Players of jazz, film and classical melody want a chromatic harmonica in a low register: a pocket-sized, mouth-blown reed instrument with twelve holes and a slide button that gives the missing semitones. It is held in both hands, and the right forefinger works the button. Players change over from other chromatics, so the hole spacing and the feel of the button must be familiar.

It is played for hours a week. Warm breath condenses inside, and it is carried in cold and hot weather. Owners and repairers must be able to open it, clean it and retune it with ordinary screwdrivers. No lead may be added to metal that the lips touch.

This is a premium instrument: sound and feel come before cost, but it is a series product. We make 5,000 a year. Our shop has presses, mills, lathes, grinders and polishing, and does wood and plastics work. Suppliers offer castings, mouldings, etched and laser-cut sheet, springs, plating, film parts and standard fasteners.

| Need | Target or limit |
|---|---|
| Notes | every semitone from F3 for at least three octaves, A4 = 440 Hz |
| Button | raises every blown note one semitone |
| Hole spacing | 9 to 10 mm |
| Button travel | 6 mm at most |
| Button force | 1.5 to 3.5 N |
| Hard push on the button | 60 N |
| Breath pressure | 0.3 to 3 kPa |
| Tuning as delivered | within 5 cents |
| Notes not selected | silent at both ends of the button's travel |
| Playing grip | 20 N over the rear half, no lasting dent |
| Length, depth, thickness | 175 × 42 × 30 mm at most |
| Mass | 220 g at most |
| Storage | 0 to 50 °C |

## Design

**Four notes from every hole**

Each hole must give a blown and a drawn note, and both again with the button in. That makes 48 reeds. Twenty-four plain holes would need no slide, but even at 9 mm spacing they take 216 mm, against a limit of 175 mm.

I put two rows of twelve chambers behind one row of holes. Each row has its own reed plate, and the lower one is tuned a semitone higher. Its last draw reed is G6, which extends the range. A flat slide opens one row and shuts the other. Its two rows of windows are staggered by half a hole pitch, so the travel is half a pitch.

A pitch of 9.5 mm gives 4.75 mm of travel. It leaves 8 mm chambers between 1.5 mm walls, which take a reed's pad and a valve side by side, each 3.2 mm wide, with 0.4 mm at each side. At 9 mm that side gap would fall to 0.15 mm. The windows are 4 mm square, about 15.7 mm² each. A shut window is overlapped by 4.75 − 4 = 0.75 mm.

**Low notes from short reeds**

A plain stainless tongue 18 mm long sounds F3 at only 0.071 mm thick. With a tip gap of 0.45 mm, 0.2 kPa would press it shut, which is less than the softest breath. Doubling its length to 36 mm would cure that, but the instrument would then be over 48 mm deep.

So the tongues are profiled. Each has a 0.5 mm pad, a root of roughly 0.13 to 0.16 mm, a waist half as thick, and a tip that runs from a 0.48 mm weight at F3 to a 0.05 mm feather at G6. Tip gaps fall from 0.45 to 0.08 mm. The closing pressure is then about 0.8 kPa at F3 and 2.4 kPa at G6. Six tongue lengths, from 10.5 to 18 mm, serve all 39 notes, so six dies cut the blanks from hard 301 strip. Grinding makes the profile, and filing brings in the pitch.

**Reed against slot**

Tongues are 2 mm wide in 2.05 mm slots, which leaves 0.025 mm a side. Punching holds the slots only to ±0.04 mm. With tongues at ±0.005 mm, a random pair could have from 0.0025 to 0.0475 mm a side. I therefore gauge each lot of plates and grind its tongues 0.05 mm narrower. If a punch repeats within 0.015 mm through a lot, the clearance is 0.015 to 0.035 mm.

The plates are 1 mm nickel silver, pierced, blanked and ground flat. It resists wet breath. Stainless rivets hold the reeds.

Without valves, breath would also escape through the idle slot of each chamber. Die-cut vinyl strips of 0.1 mm cover these slots, each with a shorter 0.075 mm polyester strip to close and damp it. The top two holes have none, because their slots are short and their tip gaps small.

**A comb that stays flat**

Wood swells in wet breath. A brass comb of this shape, about 25 cm³, would weigh over 200 g alone. Moulded plastic would sink at the thick ends, just where the plates must seal. I mill the comb from cast acrylic, 139 × 29 × 11.5 mm.

Acrylic grows more than nickel silver: over 129.5 mm and 30 °C the difference is 129.5 × 30 × 54 × 10⁻⁶ = 0.21 mm. Two sleeve nuts locate the plates. One fits a round hole, and the other has 0.32 mm of room each way in a slot.

Seven M2 screws clamp the plates behind the chambers and thread into the lower plate. At 0.1 N m each pulls about 0.1 / (0.2 × 0.002) = 250 N.

**A slide gap of 0.04 mm**

The slide's seal is its narrow gap. A gasket would drag on the button. The slide is 0.6 mm hard stainless, ground, and runs between a 0.8 mm backing plate and a channel-shaped guide with 0.64 mm of room. Both heights are held to ±0.01 mm, so the play is 0.02 to 0.06 mm.

The guide's walls stand on the backing plate and carry the clamping load past the slide. The guide is bent from 0.5 mm nickel silver, and its back is ground to 0.35 mm. That brings the flat out over the walls; unground, it would end 0.4 mm inside them, and the mouthpiece would press on the ceiling.

**Pressing where no screw fits**

The mouthpiece needs a seal along all twelve holes, but only 2.3 mm of metal remains between its 7.2 mm holes, too little for an M2.5 screw. Two screws at the ends of a flat bar would leave the middle unpressed.

I make the bar a leaf spring. Its sealing face is milled so that the free ends stand 0.3 mm off, and the screws pull them down. I estimate 20 to 25 N a screw. The bar is half-moon C260 brass, which has no added lead, polished and silver-plated. The screws thread into brass barrel nuts in the comb, since threads cut in acrylic would wear with servicing.

**Return and stops**

A torsion spring of 0.9 mm stainless wire lies in the comb's lower face. Its rate is 1.76 N mm a degree on a 24 mm arm. With 24° of preload it gives 1.8 N at rest, and after 11° more, 2.6 N. The bending stress is 32 × 62 / (π × 0.9³) = 870 MPa, or about 1,010 MPa with the coil's curvature. Hard stainless wire of this size breaks at about 1,800 MPa, so a single press won't break it.

The slide's slots stop on PVC tubes around the mouthpiece screws. If one tube took all 60 N, its bearing stress would be at least 60 / (0.6 × 3.5) = 29 MPa. The turned brass button is soldered on, but its slit's floor takes the push.

**Covers that let the sound out**

Sound leaves through an opening about 113 × 2.5 mm at the rear of each cover, some eighteen times a window's area. That leaves a long free edge under the player's fingers, so the edge is turned down into a stiffening lip. The covers are pressed from 0.4 mm 304 stainless. Their front walls stand on the plates and hold them to the comb.

Each end has one M2 screw in a sleeve nut that passes through the whole stack. Nails would be cheaper, but they spoil their holes when the instrument is opened.

**Made, bought and assembled**

The button and nuts are turned, the cover screws and rivets cold-headed. The plate screws (ISO 7045 M2 × 16) and mouthpiece screws (ISO 7046 M2.5 × 16, with a locking patch) are bought.

1. Rivet, gap and tune the reeds, then glue on the valves. Solder the button to the slide.
2. Glue the barrel nuts into the comb and lay in the spring.
3. Add the lower plate, its cover, the sleeve nuts and the upper plate, and tighten the plate screws with the front pressed on a flat.
4. Add the backing plate, hook the slide on the spring, then add the guide, tubes and mouthpiece.
5. Screw on the upper cover.

**Check against the brief**

- Notes: met by layout, F3 to G6 without a gap.
- Semitone on every blown note: met by layout.
- Hole spacing: met, 9.5 mm against 9 to 10 mm.
- Button travel: met, 4.75 mm against 6 mm.
- Button force: the spring gives 1.8 to 2.6 N; friction is to be tested.
- 60 N push: to be tested on the tubes, which must be hard PVC; soft PVC fails below 29 MPa.
- Breath pressure: to be tested. Low reeds under hard breath are the main risk, but even G6 is pressed shut at 2.4 kPa, below the 3 kPa limit. Reeds that choke need wider tip gaps.
- Tuning: to be tested after filing. About 0.002 mm of grinding error can shift a note 25 cents or more, so every reed needs filing.
- Silence of the shut row: to be tested; it rests on the slide gap.
- Grip: to be tested. I estimate 220 MPa and 0.5 mm of sag at 20 N. Annealed 304 is sure only to about 205 MPa, so the covers need a harder temper or thicker sheet. A single fingertip in the middle of the rear edge may leave a dent from about 21 N, so a hard squeeze is not covered.
- Size: met, about 155 × 36.6 × 27 mm against 175 × 42 × 30 mm.
- Mass: met, 190 g against 220 g.
- Servicing: met by layout; every screw has a cross recess, the sleeve nuts have slots, and both plates lift off.
- Hours of play a week: the fatigue life of reeds and spring is to be tested.
- Storage: the dowel slot has room for the growth; sealing afterwards is to be tested.
- Cost: not costed, nor are the hours to grind and file 240,000 reeds a year. Matching reeds to plates adds grinding, and spare reeds must suit their lot.

Two more weak spots remain. The plate screws have only 1 mm of thread and strip if overtightened. The comb has 2.75 mm of acrylic between one mouthpiece screw's hole and the spring's way, only 1.85 mm under that screw's nut, and 1.1 mm between that way and a sleeve nut's hole, which is thin for plastic; no thread is cut there, but cracking in heat and cold is to be tested.

design.py (build123d, millimetres) builds the pieces and their assembly, and ends with product, the parts list, where each made piece names the folder of its shop programs. Its other words: bodies: what moves as one, the first standing still; joins: how the copies of a body hold; joints: a tree, each at 0 in the pose drawn; flexible: thin and springy; stops: copies that meet at the end of a range; springs: their two ends; order: each copy with the way it comes from, and how far; show: about six seconds of the product at work; set: formed after fitting; yearly: how many are made in a year; spec: the ratings, loads, sizes and flows of such a product; tolerances: datums, sizes and fits that matter, by piece.

FILE: design.py
"""Twelve-hole slide chromatic harmonica in low F, standing on its rear edge."""
from collections import namedtuple
from functools import cache
from itertools import accumulate
from math import cos, pi, radians, sin, sqrt, tan

from build123d import *


# Body. Comb, plates and covers are built lying down: X along, Y from rear to front, Z toward the upper cover.
LENGTH, DEPTH, COMB_T = 139, 29, 11.5
PLATE_T, PLATE_R = 1, 0.5
WIDTH = COMB_T + 2 * PLATE_T
HOLES, PITCH = 12, 9.5
HOLE_X = [((HOLES - 1) / 2 - i) * PITCH for i in range(HOLES)]  # hole 1 first
CHAMBER_W, CHAMBER_H, CHAMBER_R = 8, 5, 2.1  # two rows, open at the front
CHAMBER_L = [25 - 0.75 * i for i in range(HOLES)]
PLATE_SCREWS = [(HOLE_X[i] - PITCH / 2, DEPTH - CHAMBER_L[i - i % 2] - 1.5) for i in (0, 2, 3, 5, 7, 8, 10)]  # behind the chambers, as usual
PLATE_SCREW_D, PLATE_SCREW_L, PLATE_SCREW_HOLE = 2, 16, 2.4
DOWEL_HOLE, DOWEL_SLOT = 3.5, 4.1  # the two sleeve nuts dowel both plates to the comb; one runs in a slot, as the acrylic grows more

# Solo tuning from F3 (175 Hz) to G6 (1568 Hz). The lower plate is a semitone above the upper, but for its last draw reed.
NOTES = [f"{name}{octave}" for octave in range(3, 7) for name in "C Db D Eb E F Gb G Ab A Bb B".split()][5:44]
BLOW = [12 * octave + n for octave in range(3) for n in (0, 4, 7, 12)]  # semitones above F3
DRAW = [12 * octave + n for octave in range(3) for n in (2, 5, 9, 11)]
UPPER, LOWER = 1, -1
TUNING = {(UPPER, True): BLOW, (UPPER, False): DRAW,
          (LOWER, True): [n + 1 for n in BLOW], (LOWER, False): [n + 1 for n in DRAW[:-1]] + [NOTES.index("G6")]}

# Reeds, rivets and valves. Each tip is pushed down to its slot by 0.8 kPa (F3), rising evenly to 2.4 kPa (G6).
SOUND_SPEED = 4_940_000  # mm/s along stainless strip
REED_T, REED_W, REED_R = 0.5, 2, 0.25  # strip, tongue's width, corners
TONGUE_L = {"A": 18, "B": 16.5, "C": 15, "D": 13.5, "E": 12, "F": 10.5}  # six blanks serve all notes
TOP_NOTE = {"A": "B3", "B": "F4", "C": "B4", "D": "F5", "E": "B5", "F": "G6"}
PAD_L, PAD_W, RUN_OUT = 3.5, 3.2, 1.2  # the pad's thickness runs out into the tongue on a radius of about 2
WAIST, WAIST_AT = 0.5, 0.65  # shares of the root's thickness and of the tongue's length
TIP_T, TIP_GAP = (0.48, 0.05), (0.45, 0.08)  # from F3 to G6: a weight on the low reeds, a feather on the high ones
REED_PLAY, TIP_PLAY = 0.025, 0.1  # in the slot
SLOT_W = REED_W + 2 * REED_PLAY
SLOT_BAND, TONGUE_BAND = 0.04, 0.005  # plus or minus: a slot as punched, and a tongue as ground to suit it
REED_OFFSET = 2  # from the chamber's middle
BLOW_ROOT, DRAW_TIP = 4.5, 2.8  # from the front
RIVET_D, RIVET_HEAD, RIVET_HEAD_H, RIVET_BACK = 1, 1.6, 0.3, 1.8
VALVE_W, VALVE_T, VALVE_ROOT, VALVE_LAP, VALVE_R = 3.2, 0.1, 2.5, 1, 0.5  # the sealing ply, of matt-embossed vinyl
VALVE_L = {size: VALVE_ROOT + TONGUE_L[size] + VALVE_LAP for size in "ABCDE"}  # none on holes 11 and 12
PLY_T, PLY_SHORT = 0.075, 3  # the shorter spring ply, which shuts the valve and damps it by rubbing

# Slide stack and mouthpiece, built as they stand
TRAVEL = PITCH / 2
BACKING_T = 0.8
SLIDE_T, SLIDE_W, SLIDE_PLAY = 0.6, 12.3, 0.04
SLIDE_BEVEL, STOP_SLOT_W = 0.35, 3.9  # clear of the guide's bends and the bumpers' sides, so that the guide's walls steer it
SHOULDER_X, NECK_X, NECK_W, NECK_R, TANG_L = -70.8, -78, 6.2, 8, 4
GUIDE_T, GUIDE_R, GUIDE_TAB_L, GUIDE_TAB_H = 0.5, 0.4, 4.4, 0.55
CEILING_T = 0.35  # the guide's back is ground flat out over its walls, so that the mouthpiece bears on them and not on the ceiling
NOTCH_L, NOTCH_H = 4.8, 0.55  # in the backing plate
GUIDE_ROOM = SLIDE_T + SLIDE_PLAY
SLIDE_Z = DEPTH + BACKING_T
GUIDE_Z = SLIDE_Z + GUIDE_ROOM
MOUTH_Z = GUIDE_Z + CEILING_T
WINDOW, WINDOW_R, WINDOW_Y = 4, 0.6, 3.1
BUTTON_D, BUTTON_H, BUTTON_R = 9.5, 2.8, 1
BUTTON_DISH, DISH_D = 0.1, 7
SHANK_D, SHANK_L, SLIT_W = 6.4, 4.4, 0.7
MOUTH_H, MOUTH_R, MOUTH_HOLE, HOLE_CHAMFER = 5.8, 7.1, 7.2, 0.2
MOUTH_BOW = 0.3  # its ends stand so far off the guide until the screws pull them down; it then presses the stack evenly along all holes
END_X, END_R, HIP_R = 62, 8.5, 1  # where the ends start to round off, their radius, their blend into the sides
POCKET_W, POCKET_H, GROOVE_W, GROOVE_H = 10, 2.2, 1.5, 1.8  # under the mouthpiece
SCREW_X, SCREW_SUNK = 61.25, 0.3
SCREW_D, SCREW_L, SCREW_HEAD, SCREW_RIM = 2.5, 16, 4.7, 0.4  # ISO 7046 M2.5 x 16
SCREW_HOLE, SCREW_SEAT, SCREW_DEEP = 2.7, 5, 11
SEAT_Z = MOUTH_H - SCREW_SUNK - SCREW_RIM + (SCREW_SEAT - SCREW_HEAD) / 2
BUMPER_D, BUMPER_L, BUMPER_HOLE, BUMPER_SEAT = 3.5, 3.3, 3.7, 2
NUT_D, NUT_L, NUT_CHAMFER, NUT_SLOT = 5, 7.8, 0.3, 1.5
NUT_HOLE, NUT_Y, NUT_FOOT = 5.1, 23.5, 2.25  # its seat ends so far below the thread's axis

# Torsion spring in the comb's lower face: 1.76 N mm a degree on an arm of 24, so 1.8 N at rest and 2.6 N pressed
WIRE, COIL_R, COIL_PITCH, COILS = 0.9, 2.3, 0.95, 3
SHORT_LEG, LONG_LEG = 20, 25.5
LEG_LEAN, PRELOAD = 9.5, 24  # degrees
POST, POST_D, WELL_D = (-57, 6.3), 3.2, 9.6
LEG_WAY_W, LEG_WAY_H = 3.2, 1.65  # shallow, to leave a thick wall beside the mouthpiece screw's hole
LEG_Y, LEG_HOLE, LEG_SLOT_W, LEG_SLOT_L = 4.7, 1.1, 1.3, 7.5
COIL_TURN = 360 * COILS + 90 - LEG_LEAN
LEG_X = POST[0] - COIL_R / cos(radians(LEG_LEAN)) - (SLIDE_Z + SLIDE_T / 2 - POST[1]) * tan(radians(LEG_LEAN))
LEG_WALL = HOLE_X[-1] - PITCH + CHAMBER_W / 2
LEG_WAY = [(LEG_WALL, POST[1] + 2), (LEG_WALL, DEPTH), (LEG_X - 1, DEPTH), (LEG_WALL - LEG_WAY_W, POST[1] + 2)]
LEG_SLOT = (LEG_X + TRAVEL / 2, LEG_Y)

# Covers and their fasteners
COVER_T, COVER_REAR = 0.4, 0.1
LIP_R, LIP_GAP, LIP_RELIEF = 1.6, 2.5, 1.2  # the rear edge is turned down to bear the player's grip, and the sound leaves under it
RELIEF_X, RELIEF_R = 56.5, 0.5  # the front corners are cut open beside the tabs
COVER_X, COVER_LEAN, COVER_R, FOOT_R = 58, 14, 2.5, 1.2  # end walls
SKIRT = 2  # the press's form runs on so far below the plate
COVER_SECTION = [(28.7, -SKIRT), (27.9, 5.3), (9, 5.9), (3.5, 6.7), (-3, 4.2)]  # Y, Z from front to rear
COVER_RADII = [3.5, 15, 5]
BEAD_L, BEAD_TAPER, BEAD_AXIS = 97, 10, (5.5, 7.5)
BEAD_R, BEAD_TIP_R, BEAD_BLEND = 1.9, 1, 0.8
TAB_L, TAB_W, TAB_R = 138, 23, 8.5
BOLT_X, BOLT_Y, BOLT_HOLE = 64.75, 14, 3.7  # the hole in the tab
BOLTS = [(-BOLT_X, BOLT_Y), (BOLT_X, BOLT_Y)]
BOLT_D, BOLT_L = 2, 6  # M2
BOLT_HEAD, BOLT_HEAD_H, BOLT_HEAD_R = 4.8, 1.8, 0.3
BOLT_RECESS = (2, 0.5, 1)  # span, arm, depth
SLEEVE_D, SLEEVE_L, DRIVER_SLOT = DOWEL_HOLE - 0.05, WIDTH + 1.5 * COVER_T, 0.7  # it ends halfway through the upper cover, and centres it
SLEEVE_LEAD, SLEEVE_CHAMFER = 0.3, 0.15  # along and across
SLEEVE_THREAD, SLEEVE_BORE, TAP_DRILL = 6.5, 8, 1.6
RECESS_D, RECESS_DEEP = 2.1, 0.6  # in the sleeve, for the run-out of the screw's thread

UP = (Align.CENTER, Align.CENTER, Align.MIN)
DOWN = (Align.CENTER, Align.CENTER, Align.MAX)
Seat = namedtuple("Seat", "note hole side blow plane")


def blank_size(note):
    return next(size for size, top in TOP_NOTE.items() if NOTES.index(note) <= NOTES.index(top))


def tongue_length(note):
    return TONGUE_L[blank_size(note)]


def graded(note, lowest, highest):
    return lowest * (highest / lowest) ** (NOTES.index(note) / (len(NOTES) - 1))


def hertz(note):
    return 440 * 2 ** ((NOTES.index(note) - NOTES.index("A4")) / 12)


def pitch_of(profile, cells=200):
    """A tongue's own frequency: it is bent by its inertia until the shape repeats."""
    def thickness(x):
        (x0, t0), (x1, t1) = next(pair for pair in zip(profile, profile[1:]) if x < pair[1][0])
        return t1 + (t0 - t1) * ((x1 - x) / (x1 - x0)) ** (2 if x < RUN_OUT else 1)

    def summed(values):
        return [(total - value / 2) * dx for total, value in zip(accumulate(values), values)]

    dx = profile[-1][0] / cells
    thick, shape = [thickness((i + 0.5) * dx) for i in range(cells)], [1] * cells
    for _ in range(4):
        moments = summed(summed([t * y / shape[-1] for t, y in zip(thick, shape)][::-1]))[::-1]
        shape = summed(summed([12 * m / t ** 3 for m, t in zip(moments, thick)]))
    return SOUND_SPEED / sqrt(shape[-1]) / (2 * pi)


@cache
def tongue_profile(note):
    """Place and thickness at the pad, root, waist and tip. The root is as thick as the note needs."""
    length, tip, root = tongue_length(note), round(graded(note, *TIP_T), 3), REED_T / 4
    for _ in range(8):
        profile = [(0, REED_T), (RUN_OUT, round(root, 3)), (WAIST_AT * length, round(WAIST * root, 3)), (length, tip)]
        root *= (hertz(note) / pitch_of(profile)) ** (2 / 3)
    return profile


def seat(note, hole, side, blow):
    """A reed's root on its plate: X along the tongue, Z off the plate. Blow reeds lie inside, draw reeds outside."""
    if blow:
        plane = Plane((HOLE_X[hole] + REED_OFFSET, DEPTH - BLOW_ROOT, side * COMB_T / 2), (0, -1, 0), (0, 0, -side))
    else:
        plane = Plane((HOLE_X[hole] - REED_OFFSET, DEPTH - DRAW_TIP - tongue_length(note), side * WIDTH / 2), (0, 1, 0), (0, 0, side))
    return Seat(note, hole, side, blow, plane)


SEATS = [seat(NOTES[n], hole, *row) for row, notes in TUNING.items() for hole, n in enumerate(notes)]


def windows(stagger=0):
    """Upper row toward -Y, lower row toward +Y."""
    return [(x, -WINDOW_Y) for x in HOLE_X] + [(x - stagger, WINDOW_Y) for x in HOLE_X]


def make_comb():
    lower = Plane.XY.offset(-COMB_T / 2)
    with BuildPart() as comb:
        Box(LENGTH, DEPTH, COMB_T, align=(Align.CENTER, Align.MIN, Align.CENTER))
        with BuildSketch(lower, Plane.XY.offset(COMB_T / 2 - CHAMBER_H)):
            for x, length in zip(HOLE_X, CHAMBER_L):
                with Locations((x, DEPTH)):
                    RectangleRounded(CHAMBER_W, 2 * length, CHAMBER_R)
        extrude(amount=CHAMBER_H, mode=Mode.SUBTRACT)
        with BuildSketch(lower), Locations(POST):  # the spring's well, its post, and the slot whose wall takes the short leg
            Circle(WELL_D / 2)
            with Locations((SHORT_LEG / 2 + 1, LEG_WAY_W / 2 - COIL_R - WIRE / 2)):
                SlotCenterToCenter(SHORT_LEG - 2, LEG_WAY_W)
            Circle(POST_D / 2, mode=Mode.SUBTRACT)
        extrude(amount=CHAMBER_H, mode=Mode.SUBTRACT)
        with BuildSketch(lower):  # the long leg swings here
            Polygon(*LEG_WAY, align=None)
        extrude(amount=LEG_WAY_H, mode=Mode.SUBTRACT)
        with Locations(*PLATE_SCREWS):
            Hole(PLATE_SCREW_HOLE / 2)
        with Locations(*BOLTS):
            Hole(DOWEL_HOLE / 2)
        for x in (-SCREW_X, SCREW_X):
            with Locations((x, NUT_Y, -NUT_FOOT)):
                Cylinder(NUT_HOLE / 2, COMB_T, align=UP, mode=Mode.SUBTRACT)
            with Locations(Plane((x, DEPTH, 0), z_dir=(0, 1, 0))):
                Hole(SCREW_HOLE / 2, SCREW_DEEP)
    return comb.part


def slots(side):
    """Middle and length of each slot of a plate."""
    lengths = [(s.plane, tongue_length(s.note) + TIP_PLAY) for s in SEATS if s.side == side]
    return [(tuple(plane.from_local_coords((length / 2, 0)))[:2], length) for plane, length in lengths]


def rivet_holes(side):
    """X, Y and the face that is countersunk."""
    return [(*tuple(s.plane.from_local_coords((-RIVET_BACK, 0)))[:2], side if s.blow else -side) for s in SEATS if s.side == side]


def reed_plate(side, screw_hole):
    """Ground flat, and along its front edge. Slots, and rivet holes that are countersunk on the valve's face."""
    with BuildPart() as plate:
        with BuildSketch(Plane.XY.offset(-PLATE_T / 2)):
            with Locations((0, DEPTH / 2)):
                RectangleRounded(LENGTH, DEPTH, PLATE_R)
            for middle, length in slots(side):
                with Locations(middle):
                    RectangleRounded(SLOT_W, length, REED_R, mode=Mode.SUBTRACT)
            with Locations(BOLTS[0]):
                SlotOverall(DOWEL_SLOT, DOWEL_HOLE, mode=Mode.SUBTRACT)
        extrude(amount=PLATE_T)
        with Locations(*[Plane((x, y, way * PLATE_T / 2), z_dir=(0, 0, way)) for x, y, way in rivet_holes(side)]):
            CounterSinkHole(RIVET_D / 2, RIVET_HEAD / 2, PLATE_T, 90)
        with Locations(*PLATE_SCREWS):
            Hole(screw_hole / 2)
        with Locations(BOLTS[1]):
            Hole(DOWEL_HOLE / 2)
    return plate.part


def make_upper_plate():
    return reed_plate(UPPER, PLATE_SCREW_HOLE)


def make_lower_plate():
    """Flat, and tapped M2 for the plate screws; its 2.5 turns bear about 1 kN, and a screw pulls 250 N."""
    return reed_plate(LOWER, PLATE_SCREW_D)


def reed_outline(length, width=REED_W):
    with BuildSketch() as outline:
        Rectangle(PAD_L, PAD_W, align=(Align.MAX, Align.CENTER))
        Rectangle(length, width, align=(Align.MIN, Align.CENTER))
        fillet(outline.vertices(), REED_R)
        with Locations((-RIVET_BACK, 0)):
            Circle(RIVET_D / 2, mode=Mode.SUBTRACT)
    return outline.sketch


def tongue_top(note):
    """The profile's corners on the tongue, which is lifted to its gap from the thick shoulder."""
    return [Vector(x, t + graded(note, *TIP_GAP) * x / tongue_length(note)) for x, t in tongue_profile(note)]


def make_reed(note):
    """A thick pad, and a tongue that is ground to width and to a profile."""
    length, gap = tongue_length(note), graded(note, *TIP_GAP)
    pad, *top = tongue_top(note)
    with BuildPart() as reed:
        with BuildSketch(Plane.XZ):
            with BuildLine():
                Polyline(pad, (-PAD_L, REED_T), (-PAD_L, 0), (0, 0), (length, gap), *top[::-1])
                TangentArc(top[0], pad, tangent=top[0] - top[1])
            make_face()
        extrude(amount=PAD_W, both=True)
        extrude(reed_outline(length), amount=2 * REED_T, mode=Mode.INTERSECT)
    return reed.part


def rivet(shank, height):
    """Countersunk head on Z = 0, shank up to the height."""
    sunk = (RIVET_HEAD - shank) / 2
    with BuildPart() as part:
        Cone(RIVET_HEAD / 2, shank / 2, sunk, align=UP)
        Cylinder(shank / 2, height, align=UP)
    return part.part


def make_rivet():
    """As set: it fills both holes, and its tail is upset on the reed's pad."""
    with BuildPart() as part:
        add(rivet(RIVET_D, PLATE_T + REED_T))
        with Locations((0, 0, PLATE_T + REED_T)):
            Cylinder(RIVET_HEAD / 2, RIVET_HEAD_H, align=UP)
    return part.part


def film(length, thickness):
    with BuildPart() as ply:
        with BuildSketch():
            RectangleRounded(length, VALVE_W, VALVE_R, align=(Align.MIN, Align.CENTER))
        extrude(amount=thickness)
    return ply.part


def make_valve(size):
    return film(VALVE_L[size], VALVE_T)


def make_spring_ply(size):
    return film(VALVE_L[size] - PLY_SHORT, PLY_T)


def make_backing_plate():
    with BuildPart() as plate:
        with BuildSketch():
            RectangleRounded(LENGTH, WIDTH, PLATE_R)
            with GridLocations(2 * SCREW_X, WIDTH, 2, 2):  # notches for the guide's tabs
                Rectangle(NOTCH_L, 2 * NOTCH_H, mode=Mode.SUBTRACT)
            with Locations(*windows()):
                RectangleRounded(WINDOW, WINDOW, WINDOW_R, mode=Mode.SUBTRACT)
            with GridLocations(2 * SCREW_X, 0, 2, 1):
                Circle(BUMPER_HOLE / 2, mode=Mode.SUBTRACT)
            with Locations(LEG_SLOT):
                SlotOverall(LEG_SLOT_L, LEG_SLOT_W, mode=Mode.SUBTRACT)
        extrude(amount=BACKING_T)
    return plate.part


def make_slide():
    end, tang = LENGTH / 2 - TRAVEL, NECK_X - TANG_L
    with BuildPart() as slide:
        with BuildSketch() as outline:
            with BuildLine():
                Polyline((end, 0), (end, SLIDE_W / 2), (SHOULDER_X, SLIDE_W / 2))
                RadiusArc((SHOULDER_X, SLIDE_W / 2), (NECK_X, NECK_W / 2), NECK_R)
                Polyline((NECK_X, NECK_W / 2), (tang, NECK_W / 2), (tang, 0))
                mirror(about=Plane.XZ)
            make_face()
            fillet([v for v in outline.vertices() if v.Y and abs(v.X - NECK_X) > 1], PLATE_R)
            with Locations(*windows(TRAVEL)):
                RectangleRounded(WINDOW, WINDOW, WINDOW_R, mode=Mode.SUBTRACT)
            with Locations((-TRAVEL / 2, 0)), GridLocations(2 * SCREW_X, 0, 2, 1):  # their ends are the stops
                SlotOverall(BUMPER_D + TRAVEL, STOP_SLOT_W, mode=Mode.SUBTRACT)
            with Locations((LEG_X, LEG_Y)):
                Circle(LEG_HOLE / 2, mode=Mode.SUBTRACT)
        extrude(amount=SLIDE_T)
        for way in (-1, 1):
            split(bisect_by=Plane((0, way * SLIDE_W / 2, SLIDE_T - SLIDE_BEVEL), z_dir=(0, way, 1)), keep=Keep.BOTTOM)
    return slide.part


def make_guide():
    """A shallow channel; Z = 0 is its ceiling. Its walls, ground to height, stand on the backing plate and take the screws' load."""
    with BuildPart() as guide:
        with BuildSketch(Plane.YZ):
            for inset, mode in ((0, Mode.ADD), (GUIDE_T, Mode.SUBTRACT)):
                with Locations((0, GUIDE_T - inset)):
                    RectangleRounded(WIDTH - 2 * inset, WIDTH, GUIDE_R + GUIDE_T - inset, align=(Align.CENTER, Align.MAX), mode=mode)
        extrude(amount=LENGTH / 2, both=True)
        with BuildSketch(Plane.XZ), Locations((0, -GUIDE_ROOM)):
            Rectangle(LENGTH, GUIDE_ROOM + CEILING_T, align=(Align.CENTER, Align.MIN))
            with GridLocations(2 * SCREW_X, 0, 2, 1):
                RectangleRounded(GUIDE_TAB_L, 2 * GUIDE_TAB_H, GUIDE_T / 2)
        extrude(amount=WIDTH, both=True, mode=Mode.INTERSECT)
        with BuildSketch():
            with Locations(*windows()):
                RectangleRounded(WINDOW, WINDOW, WINDOW_R)
            with GridLocations(2 * SCREW_X, 0, 2, 1):
                Circle(BUMPER_HOLE / 2)
            with Locations(LEG_SLOT):
                SlotOverall(LEG_SLOT_L, LEG_SLOT_W)
        extrude(amount=GUIDE_T, mode=Mode.SUBTRACT)
    return guide.part


def make_button():
    """Along Z, with the slit shank's end on Z = 0."""
    top = SHANK_L + BUTTON_H
    with BuildPart() as button:
        with BuildSketch(Plane.XZ) as section:
            with BuildLine():
                Polyline((0, top - BUTTON_DISH), (0, 0), (SHANK_D / 2, 0), (SHANK_D / 2, SHANK_L), (BUTTON_D / 2, SHANK_L), (BUTTON_D / 2, top), (DISH_D / 2, top))
                TangentArc((0, top - BUTTON_DISH), (DISH_D / 2, top), tangent=(1, 0))
            make_face()
            fillet(section.vertices().group_by(Axis.X)[-1], BUTTON_R)
        revolve(axis=Axis.Z)
        Box(BUTTON_D, SLIT_W, TANG_L, align=UP, mode=Mode.SUBTRACT)
    return button.part


def bow(x):
    """How far the free mouthpiece stands off the guide: the line to which an even pressure bends it."""
    share = 2 * x / LENGTH
    return MOUTH_BOW * (6 * share ** 2 - share ** 4) / 5

def make_mouthpiece():
    """A half-moon bar with rounded ends. It is a leaf spring, drawn free: the screws' last half turn pulls it flat."""
    # the bow is milled into its sealing face, not pressed
    with BuildPart() as mouth:
        with BuildSketch(Plane.XZ), Locations((0, MOUTH_H - END_R)):
            SlotCenterToCenter(2 * END_X, 2 * END_R + 0.02)
        extrude(amount=MOUTH_R, both=True)
        with Locations((0, 0, MOUTH_H - MOUTH_R)):
            Cylinder(MOUTH_R, LENGTH + 2, rotation=(90, 90, 0), mode=Mode.INTERSECT)
        split(bisect_by=Plane.XY.offset(-0.5))
        with GridLocations(2 * SCREW_X, 0, 2, 1), Locations((0, 0, SEAT_Z)):
            CounterSinkHole(SCREW_HOLE / 2, SCREW_SEAT / 2, MOUTH_H, 90)
        fillet([e for e in mouth.edges() if abs(e.center().X) > END_X and abs(e.center().Y) > SCREW_SEAT / 2 and e.center().Z > 1], HIP_R)
        with BuildSketch(Plane.XZ):
            with BuildLine():
                face = Spline([(x, bow(x)) for x in (LENGTH * i / 8 for i in range(-4, 5))])
                Polyline(face @ 1, (LENGTH / 2, MOUTH_H + 1), (-LENGTH / 2, MOUTH_H + 1), face @ 0)
            make_face()
        extrude(amount=MOUTH_R + 1, both=True, mode=Mode.INTERSECT)
        with GridLocations(2 * SCREW_X, 0, 2, 1):
            Cylinder(BUMPER_HOLE / 2, BUMPER_SEAT, align=UP, mode=Mode.SUBTRACT)
        with BuildSketch(), GridLocations(PITCH, 0, HOLES, 1):  # each pocket spans both rows of windows
            RectangleRounded(CHAMBER_W, POCKET_W, CHAMBER_R)
        extrude(amount=POCKET_H, mode=Mode.SUBTRACT)
        with BuildSketch(), Locations(LEG_SLOT):  # room for the spring's tip
            SlotOverall(LEG_SLOT_L, GROOVE_W)
        extrude(amount=GROOVE_H, mode=Mode.SUBTRACT)
        with GridLocations(PITCH, 0, HOLES, 1):
            Hole(MOUTH_HOLE / 2)
        chamfer([e for e in mouth.edges(Select.NEW) if e.bounding_box().min.Z > POCKET_H + 1], HOLE_CHAMFER)  # easy on lips and tongue
    return mouth.part


def cross(span, arm):
    # a cross recess with its core, and with straight walls
    with BuildSketch() as recess:
        Rectangle(span, arm)
        Rectangle(arm, span)
        Rectangle(2 * arm, 2 * arm, rotation=45)
    return recess.sketch


def make_mouthpiece_screw():
    """ISO 7046 M2.5 x 16; Z = 0 is the top of the head."""
    with BuildPart() as screw:
        Cylinder(SCREW_D / 2, SCREW_L, align=DOWN)
        Cylinder(SCREW_HEAD / 2, SCREW_RIM, align=DOWN)
        with Locations((0, 0, -SCREW_RIM)):
            Cone(SCREW_D / 2, SCREW_HEAD / 2, (SCREW_HEAD - SCREW_D) / 2, align=DOWN)
        with BuildPart(mode=Mode.SUBTRACT):
            extrude(cross(2.9, 0.7), amount=-1.6)
            Cone(0.5, 1.5, 1.6, align=DOWN, mode=Mode.INTERSECT)
    return screw.part


def make_plate_screw():
    """ISO 7045 M2 x 16; its tip ends under the lower cover."""
    with BuildPart() as screw:
        Cylinder(2, 1.6, align=UP)
        fillet(screw.edges().sort_by(Axis.Z)[-1], 0.9)
        Cylinder(PLATE_SCREW_D / 2, PLATE_SCREW_L, align=DOWN)
        extrude(Pos(Z=1.6) * cross(1.9, 0.5), amount=-1, mode=Mode.SUBTRACT)
    return screw.part


def make_bumper():
    with BuildPart() as bumper:
        Cylinder(BUMPER_D / 2, BUMPER_L, align=UP)
        Hole(SCREW_D / 2)
    return bumper.part


def make_comb_nut():
    """A barrel nut, tapped M2.5 across at Z = 0. It reaches up to the comb's face, and is aimed by its slot, which lies square to the thread."""
    with BuildPart() as nut:
        with Locations((0, 0, -NUT_FOOT)):
            Cylinder(NUT_D / 2, NUT_L, align=UP)
        chamfer(nut.edges().filter_by(GeomType.CIRCLE), NUT_CHAMFER)
        with Locations(Plane.XZ):
            Hole(SCREW_D / 2)
        with Locations((0, 0, NUT_L - NUT_FOOT)):
            Box(NUT_D, NUT_SLOT, DRIVER_SLOT, align=DOWN, mode=Mode.SUBTRACT)
    return nut.part


def spring_path():
    """Long leg, coils, short leg; the coil's axis is Z, and the long leg lies on Z = 0."""
    height = COIL_PITCH * COIL_TURN / 360
    coil = Edge.make_helix(COIL_PITCH, height, COIL_R, lefthand=False).rotate(Axis.Z, 180 + LEG_LEAN)
    long_end = coil @ 0 + Vector(0, LONG_LEG).rotate(Axis.Z, LEG_LEAN)
    return Wire([Edge.make_line(long_end, coil @ 0), coil, Edge.make_line(coil @ 1, coil @ 1 + Vector(SHORT_LEG, 0))])


def make_spring():
    path = spring_path()
    with BuildPart() as spring:
        with BuildSketch(Plane(path @ 0, z_dir=path % 0)):
            Circle(WIRE / 2)
        sweep(path=path, is_frenet=True)
    return spring.part


def cover_form(inset):
    """The solid under the cover's outer face (inset 0) or inner face (inset COVER_T)."""
    lean = radians(COVER_LEAN)
    wall = lambda z: (COVER_X - inset / cos(lean) - z * tan(lean), z)
    with BuildPart() as form:
        with BuildSketch(Plane.YZ):
            with BuildLine():
                FilletPolyline(*COVER_SECTION, radius=COVER_RADII)
                Polyline(COVER_SECTION[-1], (COVER_SECTION[-1][0], -SKIRT), COVER_SECTION[0])
            make_face()
            if inset:
                offset(amount=-inset)
        extrude(amount=LENGTH / 2)
        split(bisect_by=Plane((wall(0)[0], 0, 0), z_dir=(cos(lean), 0, sin(lean))), keep=Keep.BOTTOM)
        rim = form.faces().sort_by(Axis.X)[-1].edges()
        fillet([e for e in rim if e.center().Z > 0 and e.center().Y > -2], COVER_R - inset)
        split(bisect_by=Plane.XZ.offset(-COVER_REAR - inset), keep=Keep.BOTTOM)
        lip = form.faces().sort_by(Axis.Y)[0].edges()
        fillet([e for e in lip if e.center().Z > 0 and e.center().X > 1], LIP_R - inset)
        with BuildSketch(Plane.XZ.offset(-BOLT_Y)) as foot:
            Polygon((0, 3), (0, -1), (LENGTH / 2, -1), (LENGTH / 2, COVER_T - inset), wall(COVER_T - inset), wall(3), align=None)
            fillet(foot.vertices().sort_by_distance(wall(COVER_T - inset))[0], FOOT_R + inset)
        extrude(amount=TAB_W / 2, both=True)
        with BuildSketch(Plane((0, *BEAD_AXIS))):  # the sunk bead runs out in a point
            tip, full = (BEAD_L / 2, BEAD_TIP_R + inset), (BEAD_L / 2 - BEAD_TAPER, BEAD_R + inset)
            with BuildLine():
                Polyline(tip, (tip[0], 0), (0, 0), (0, full[1]), full)
                TangentArc(full, tip, tangent=(1, 0))
            make_face()
        revolve(axis=Axis((0, *BEAD_AXIS), (1, 0, 0)), mode=Mode.SUBTRACT)
        fillet([e for e in form.edges(Select.NEW) if e.center().X > 1 and e.length > BEAD_TAPER / 2 and abs(e.center().Y - BEAD_AXIS[0]) < BEAD_R + inset], BEAD_BLEND - inset)
        mirror(about=Plane.YZ)
    return form.part


def make_cover():
    """Its front wall ends level with the tabs, and holds the plate's front edge down on the comb."""
    outer, inner = cover_form(0), cover_form(COVER_T)
    with BuildPart() as cover:
        add(outer)
        add(inner, mode=Mode.SUBTRACT)
        with BuildSketch() as trim:
            Rectangle(2 * COVER_X + 1, BOLT_Y, align=(Align.CENTER, Align.MIN))
            Rectangle(2 * RELIEF_X, DEPTH, align=(Align.CENTER, Align.MIN))
            with Locations((0, BOLT_Y)):
                RectangleRounded(TAB_L, TAB_W, TAB_R)
            fillet([v for v in trim.vertices() if abs(abs(v.X) - RELIEF_X) < 0.1 and v.Y < DEPTH], RELIEF_R)
        extrude(amount=WIDTH, mode=Mode.INTERSECT)
        with BuildSketch(Plane.YZ):  # the opening under the lip
            RectangleRounded(2 * LIP_RELIEF, 2 * LIP_GAP, RELIEF_R)
        extrude(amount=LENGTH / 2, both=True, mode=Mode.SUBTRACT)
        with Locations(*BOLTS):
            Hole(BOLT_HOLE / 2)
    return cover.part


def make_cover_screw():
    with BuildPart() as screw:
        Cylinder(BOLT_HEAD / 2, BOLT_HEAD_H, align=UP)
        fillet(screw.edges().sort_by(Axis.Z)[-1], BOLT_HEAD_R)
        Cylinder(BOLT_D / 2, BOLT_L, align=DOWN)
        extrude(Pos(Z=BOLT_HEAD_H) * cross(*BOLT_RECESS[:2]), amount=-BOLT_RECESS[2], mode=Mode.SUBTRACT)
    return screw.part


def make_sleeve_nut():
    with BuildPart() as nut:
        Cylinder(BOLT_HEAD / 2, BOLT_HEAD_H, align=DOWN)
        fillet(nut.edges().sort_by(Axis.Z)[0], BOLT_HEAD_R)
        Cylinder(SLEEVE_D / 2, SLEEVE_L, align=UP)
        chamfer(nut.edges().sort_by(Axis.Z)[-1], SLEEVE_CHAMFER, SLEEVE_LEAD, reference=nut.faces().sort_by(Axis.Z)[-1])
        with Locations((0, 0, SLEEVE_L)):
            Hole(RECESS_D / 2, RECESS_DEEP)
            Hole(BOLT_D / 2, SLEEVE_THREAD)
            Hole(TAP_DRILL / 2, SLEEVE_BORE)
        with Locations((0, 0, -BOLT_HEAD_H)):
            Box(BOLT_HEAD, DRIVER_SLOT, DRIVER_SLOT, align=UP, mode=Mode.SUBTRACT)
    return nut.part


STAND = Rot(X=90)  # from lying down to standing on the rear edge


def reeds(note):
    reed = make_reed(note)
    return [STAND * s.plane.location * reed for s in SEATS if s.note == note]


def valves(size, ply, height=0):
    """Each lies over a slot, on the face opposite the reed."""
    return [STAND * s.plane.location * Pos(-VALVE_ROOT, 0, -PLATE_T - height) * Rot(X=180) * ply(size) for s in SEATS if blank_size(s.note) == size]


if __name__ == "__main__":
    cover, set_rivet, plate_screw, nut, bumper = make_cover(), make_rivet(), make_plate_screw(), make_comb_nut(), make_bumper()
    mouth_screw, cover_screw, sleeve_nut = make_mouthpiece_screw(), make_cover_screw(), make_sleeve_nut()
    assembly = Compound(children=[
        STAND * make_comb(),  # Comb-1
        STAND * Pos(Z=(COMB_T + PLATE_T) / 2) * make_upper_plate(),  # Upper plate-1
        STAND * Pos(Z=-(COMB_T + PLATE_T) / 2) * make_lower_plate(),  # Lower plate-1
        *[STAND * Pos(x, y, WIDTH / 2) * plate_screw for x, y in PLATE_SCREWS],  # Plate screw
        *[STAND * Pos(x, NUT_Y) * nut for x in (-SCREW_X, SCREW_X)],  # Comb nut
        STAND * Pos(*POST, -LEG_Y) * make_spring(),  # Slide spring-1
        Pos(Z=DEPTH) * make_backing_plate(),  # Backing plate-1
        Pos(Z=SLIDE_Z + SLIDE_PLAY / 2) * make_slide(),  # Slide-1
        Location(Plane((NECK_X, 0, SLIDE_Z + GUIDE_ROOM / 2), (0, 1, 0), (-1, 0, 0))) * make_button(),  # Button-1
        Pos(Z=GUIDE_Z) * make_guide(),  # Slide guide-1
        *[Pos(x, 0, DEPTH) * bumper for x in (-SCREW_X, SCREW_X)],  # Bumper
        Pos(Z=MOUTH_Z) * make_mouthpiece(),  # Mouthpiece-1
        *[Pos(x, 0, MOUTH_Z + MOUTH_H - SCREW_SUNK) * mouth_screw for x in (-SCREW_X, SCREW_X)],  # Mouthpiece screw
        *[STAND * Rot(Y=turn) * Pos(Z=WIDTH / 2) * cover for turn in (0, 180)],  # Cover
        *[STAND * Pos(x, y, WIDTH / 2 + COVER_T) * cover_screw for x, y in BOLTS],  # Cover screw
        *[STAND * Pos(x, y, -WIDTH / 2 - COVER_T) * sleeve_nut for x, y in BOLTS],  # Sleeve nut
        *[STAND * s.plane.location * Pos(-RIVET_BACK, 0, -PLATE_T) * set_rivet for s in SEATS],  # Rivet
        *valves("A", make_valve),  # Valve A
        *valves("B", make_valve),  # Valve B
        *valves("C", make_valve),  # Valve C
        *valves("D", make_valve),  # Valve D
        *valves("E", make_valve),  # Valve E
        *valves("A", make_spring_ply, VALVE_T),  # Spring ply A
        *valves("B", make_spring_ply, VALVE_T),  # Spring ply B
        *valves("C", make_spring_ply, VALVE_T),  # Spring ply C
        *valves("D", make_spring_ply, VALVE_T),  # Spring ply D
        *valves("E", make_spring_ply, VALVE_T),  # Spring ply E
        *reeds("F3"),  # Reed F3
        *reeds("Gb3"),  # Reed Gb3
        *reeds("G3"),  # Reed G3
        *reeds("Ab3"),  # Reed Ab3
        *reeds("A3"),  # Reed A3
        *reeds("Bb3"),  # Reed Bb3
        *reeds("B3"),  # Reed B3
        *reeds("C4"),  # Reed C4
        *reeds("Db4"),  # Reed Db4
        *reeds("D4"),  # Reed D4
        *reeds("Eb4"),  # Reed Eb4
        *reeds("E4"),  # Reed E4
        *reeds("F4"),  # Reed F4
        *reeds("Gb4"),  # Reed Gb4
        *reeds("G4"),  # Reed G4
        *reeds("Ab4"),  # Reed Ab4
        *reeds("A4"),  # Reed A4
        *reeds("Bb4"),  # Reed Bb4
        *reeds("B4"),  # Reed B4
        *reeds("C5"),  # Reed C5
        *reeds("Db5"),  # Reed Db5
        *reeds("D5"),  # Reed D5
        *reeds("Eb5"),  # Reed Eb5
        *reeds("E5"),  # Reed E5
        *reeds("F5"),  # Reed F5
        *reeds("Gb5"),  # Reed Gb5
        *reeds("G5"),  # Reed G5
        *reeds("Ab5"),  # Reed Ab5
        *reeds("A5"),  # Reed A5
        *reeds("Bb5"),  # Reed Bb5
        *reeds("B5"),  # Reed B5
        *reeds("C6"),  # Reed C6
        *reeds("Db6"),  # Reed Db6
        *reeds("D6"),  # Reed D6
        *reeds("Eb6"),  # Reed Eb6
        *reeds("E6"),  # Reed E6
        *reeds("F6"),  # Reed F6
        *reeds("Gb6"),  # Reed Gb6
        *reeds("G6"),  # Reed G6
    ])


def copies(s):
    """The names of a seat's reed and rivet, and of its valve's two plies (none on the top holes)."""
    before, size = SEATS[:SEATS.index(s) + 1], blank_size(s.note)
    plies = [f"{ply} {size}-{sum(blank_size(b.note) == size for b in before)}" for ply in ("Valve", "Spring ply") if size in VALVE_L]
    return f"Reed {s.note}-{sum(b.note == s.note for b in before)}", f"Rivet-{len(before)}", *plies


def plate_steps(side):
    """Reeds are riveted on one face, then on the other; the valves go on last."""
    rows = [([copies(s) for s in SEATS if s.side == side and s.blow == blow], side if blow else -side) for blow in (True, False)]
    steps = [{"put": [PLATES[side]]}]
    for row, way in rows:
        steps += [{"put": [c[0] for c in row], "from": [0, way, 0], "travel": 5}, {"put": [c[1] for c in row], "from": [0, -way, 0], "travel": 5}]
    return steps + [{"put": [c[ply] for c in row if c[2:]], "from": [0, -way, 0], "travel": 5} for row, way in rows for ply in (2, 3)]


def pair(name):
    return [f"{name}-1", f"{name}-2"]


PLATES = {UPPER: "Upper plate-1", LOWER: "Lower plate-1"}
FIRST_SLOT_X = HOLE_X[0] + REED_OFFSET
SPRING_TIPS = [list((STAND * Pos(*POST, -LEG_Y) * Pos(spring_path() @ end)).position) for end in (1, 0)]
SILVER = {"material": "nickel silver", "finish": "#dcd6bd nickel silver"}
STAINLESS = {"material": "stainless steel 304", "finish": "stainless steel"}
SPRING_STEEL = {"material": "stainless spring steel 301", "finish": "stainless steel"}

product = {
    "name": "Twelve-hole chromatic harmonica",
    "yearly": 5000,
    "pieces": {
        "Comb": {"folder": "comb", "material": "acrylic", "finish": "#ff8f5c plastic"},
        "Upper plate": {"folder": "upper_plate", **SILVER},
        "Lower plate": {"folder": "lower_plate", **SILVER, "threads": [{"male": False, "d": PLATE_SCREW_D, "pitch": 0.4, "from": [x, y, -PLATE_T / 2], "to": [x, y, PLATE_T / 2]} for x, y in PLATE_SCREWS]},
        "Backing plate": {"folder": "backing_plate", **SILVER},
        "Slide": {"folder": "slide", **SPRING_STEEL},
        "Slide guide": {"folder": "slide_guide", **SILVER},
        "Button": {"folder": "button", "material": "brass C360", "finish": "nickel"},
        "Mouthpiece": {"folder": "mouthpiece", "material": "brass C260", "finish": "silver"},  # lead-free
        "Bumper": {"folder": "bumper", "material": "PVC", "finish": "white plastic"},
        "Comb nut": {"folder": "comb_nut", "material": "brass C360", "finish": "brass"},
        "Slide spring": {"folder": "slide_spring", **SPRING_STEEL},
        "Cover": {"folder": "cover", **STAINLESS, "finish": "polished stainless steel"},
        "Cover screw": {"folder": "cover_screw", **STAINLESS, "threads": [{"male": True, "d": BOLT_D, "pitch": 0.4, "from": [0, 0, -0.4], "to": [0, 0, -BOLT_L]}]},
        "Sleeve nut": {"folder": "sleeve_nut", "material": "brass C360", "finish": "nickel",
                       "threads": [{"male": False, "d": BOLT_D, "pitch": 0.4, "from": [0, 0, SLEEVE_L - RECESS_DEEP], "to": [0, 0, SLEEVE_L - SLEEVE_THREAD]}]},
        "Rivet": {"folder": "rivet", **STAINLESS, "set": True},
        **{f"Valve {size}": {"folder": f"valve_{size.lower()}", "material": "PVC", "finish": "white plastic", "flexible": True} for size in VALVE_L},
        **{f"Spring ply {size}": {"folder": f"spring_ply_{size.lower()}", "material": "PET", "finish": "white plastic", "flexible": True} for size in VALVE_L},
        **{f"Reed {note}": {"folder": f"reed_{note.lower()}", **SPRING_STEEL} for note in NOTES},
        "Plate screw": {"bought": "ISO7045 M2x16", "finish": "stainless steel"},
        "Mouthpiece screw": {"bought": "countersunk cross-recess screw ISO 7046 M2.5x16 A2 with polyamide locking patch", **STAINLESS,
                             "threads": [{"male": True, "d": SCREW_D, "pitch": 0.45, "from": [0, 0, -2], "to": [0, 0, -SCREW_L]}]},
    },
    "bodies": {"frame": ["Comb-1"], "slide": ["Slide-1", "Button-1"]},
    "joins": [
        ["Button-1", "Slide-1", "solder"],  # lead-free soft solder in the slit
        *[[nut, "Comb-1", "glue"] for nut in pair("Comb nut")],  # a drop of epoxy at the slotted end, once it is aimed; the screws' pull bears on the comb
        *[[copies(s)[1], copies(s)[0], "stake"] for s in SEATS],
        *[[copies(s)[2], other, "glue"] for s in SEATS if copies(s)[2:] for other in (PLATES[s.side], copies(s)[3])],  # at the rivet end only
    ],
    "joints": [{"name": "slide", "type": "slide", "on": "frame", "moves": "slide", "at": [0, 0, SLIDE_Z + GUIDE_ROOM / 2], "axis": [1, 0, 0], "range": [0, TRAVEL]}],
    "stops": [{"joint": "slide", "at": at, "between": ["Slide-1", bumper]} for at in (0, TRAVEL) for bumper in pair("Bumper")],
    "springs": [{"copy": "Slide spring-1", "from": ["frame", SPRING_TIPS[0]], "to": ["slide", SPRING_TIPS[1]]}],
    "order": [
        # Each reed is centred on shims in its slot while its rivet, 0.1 loose until then, is set. Gapping and filing to pitch come before the valves.
        {"group": "upper reeds", "steps": plate_steps(UPPER)},
        {"group": "lower reeds", "steps": plate_steps(LOWER)},
        {"group": "slide", "steps": [{"put": ["Slide-1"]}, {"put": ["Button-1"], "from": [-1, 0, 0], "travel": 10}]},
        {"put": ["Comb-1"]},
        {"put": pair("Comb nut"), "from": [0, -1, 0], "travel": 15},
        {"put": ["Slide spring-1"], "from": [0, 1, 0], "travel": 15},
        {"put": ["@lower reeds"], "from": [0, 1, 0], "travel": 15},
        {"put": ["Cover-2"], "from": [0, 1, 0], "travel": 10},
        {"put": pair("Sleeve nut"), "from": [0, 1, 0], "travel": 22},
        {"put": ["@upper reeds"], "from": [0, -1, 0], "travel": 15},
        {"put": [f"Plate screw-{i + 1}" for i in range(len(PLATE_SCREWS))], "from": [0, -1, 0], "travel": 20},  # to 0.1 N m, with the front pressed on a flat, within the sleeves' play
        {"put": ["Backing plate-1"], "from": [0, 0, 1], "travel": 10},
        # the slide is hooked on the spring's leg and held against its preload until the bumpers are in
        {"put": ["@slide"], "from": [-sin(radians(LEG_LEAN)), 0, cos(radians(LEG_LEAN))], "travel": 10},
        {"put": ["Slide guide-1"], "from": [0, 0, 1], "travel": 10},
        {"put": pair("Bumper"), "from": [0, 0, 1], "travel": 10},
        {"put": ["Mouthpiece-1"], "from": [0, 0, 1], "travel": 10},
        {"put": pair("Mouthpiece screw"), "from": [0, 0, 1], "travel": 20},  # only until the mouthpiece's ends close; their patch holds them there
        {"put": ["Cover-1"], "from": [0, -1, 0], "travel": 10},
        {"put": pair("Cover screw"), "from": [0, -1, 0], "travel": 15},
    ],
    "tolerances": {
        # both are ground, to keep the slide's play between 0.02 and 0.06
        "Slide": {"datums": [[0, 0, 0]], "features": [{"at": [0, 0, SLIDE_T], "place": 0.01}]},
        "Slide guide": {"datums": [[0, 0, 0]], "features": [{"at": [0, (WIDTH - GUIDE_T) / 2, -GUIDE_ROOM], "place": 0.01}]},
        # faces that seal without a gasket
        "Comb": {"datums": [[0, 1, -COMB_T / 2], [0, DEPTH, 0]], "features": [{"at": [0, 1, COMB_T / 2], "place": 0.05}]},
        # A matched fit: the slots of each lot of plates are gauged, and the tongues for it are ground 2 x REED_PLAY narrower.
        # A punch repeats its width within 0.015 through a lot, so a centred reed clears by 0.015 to 0.035. The first of each stands for all.
        **{plate: {"datums": [[0, 1, -PLATE_T / 2], [0, DEPTH, 0], [FIRST_SLOT_X - SLOT_W / 2, BOLT_Y, 0]],
                   "features": [{"at": [0, 1, PLATE_T / 2], "place": 0.01}, {"at": [FIRST_SLOT_X + SLOT_W / 2, BOLT_Y, 0], "place": SLOT_BAND}]} for plate in ("Upper plate", "Lower plate")},
        "Reed F3": {"datums": [[-REED_R, 0, 0], [RUN_OUT / 2, -REED_W / 2, REED_T / 4]], "features": [{"at": [RUN_OUT / 2, REED_W / 2, REED_T / 4], "place": TONGUE_BAND}]},
    },

    "spec": {
        "size": [155, 27, 36.6],
        "grams": 190,
        "use": "handheld, wet",  # breath condenses inside
        "drop_mm": 1000,
        "loads": [{"joint": "slide", "newtons": 60}],  # a finger's full force on the stops
        "flows": [{"of": "air", "bar": 0.03, "in": [HOLE_X[0], 0, MOUTH_Z + POCKET_H], "out": [HOLE_X[0], way * WINDOW_Y, DEPTH / 2],
                   "open": {"slide": at}, "shut": {"slide": TRAVEL - at}, "bore": 3} for way, at in ((-1, 0), (1, TRAVEL))],
    },
    "show": [{"move": {"slide": at}, "seconds": seconds} for seconds in (1.5, 1, 0.5) for at in (TRAVEL, 0)],
}
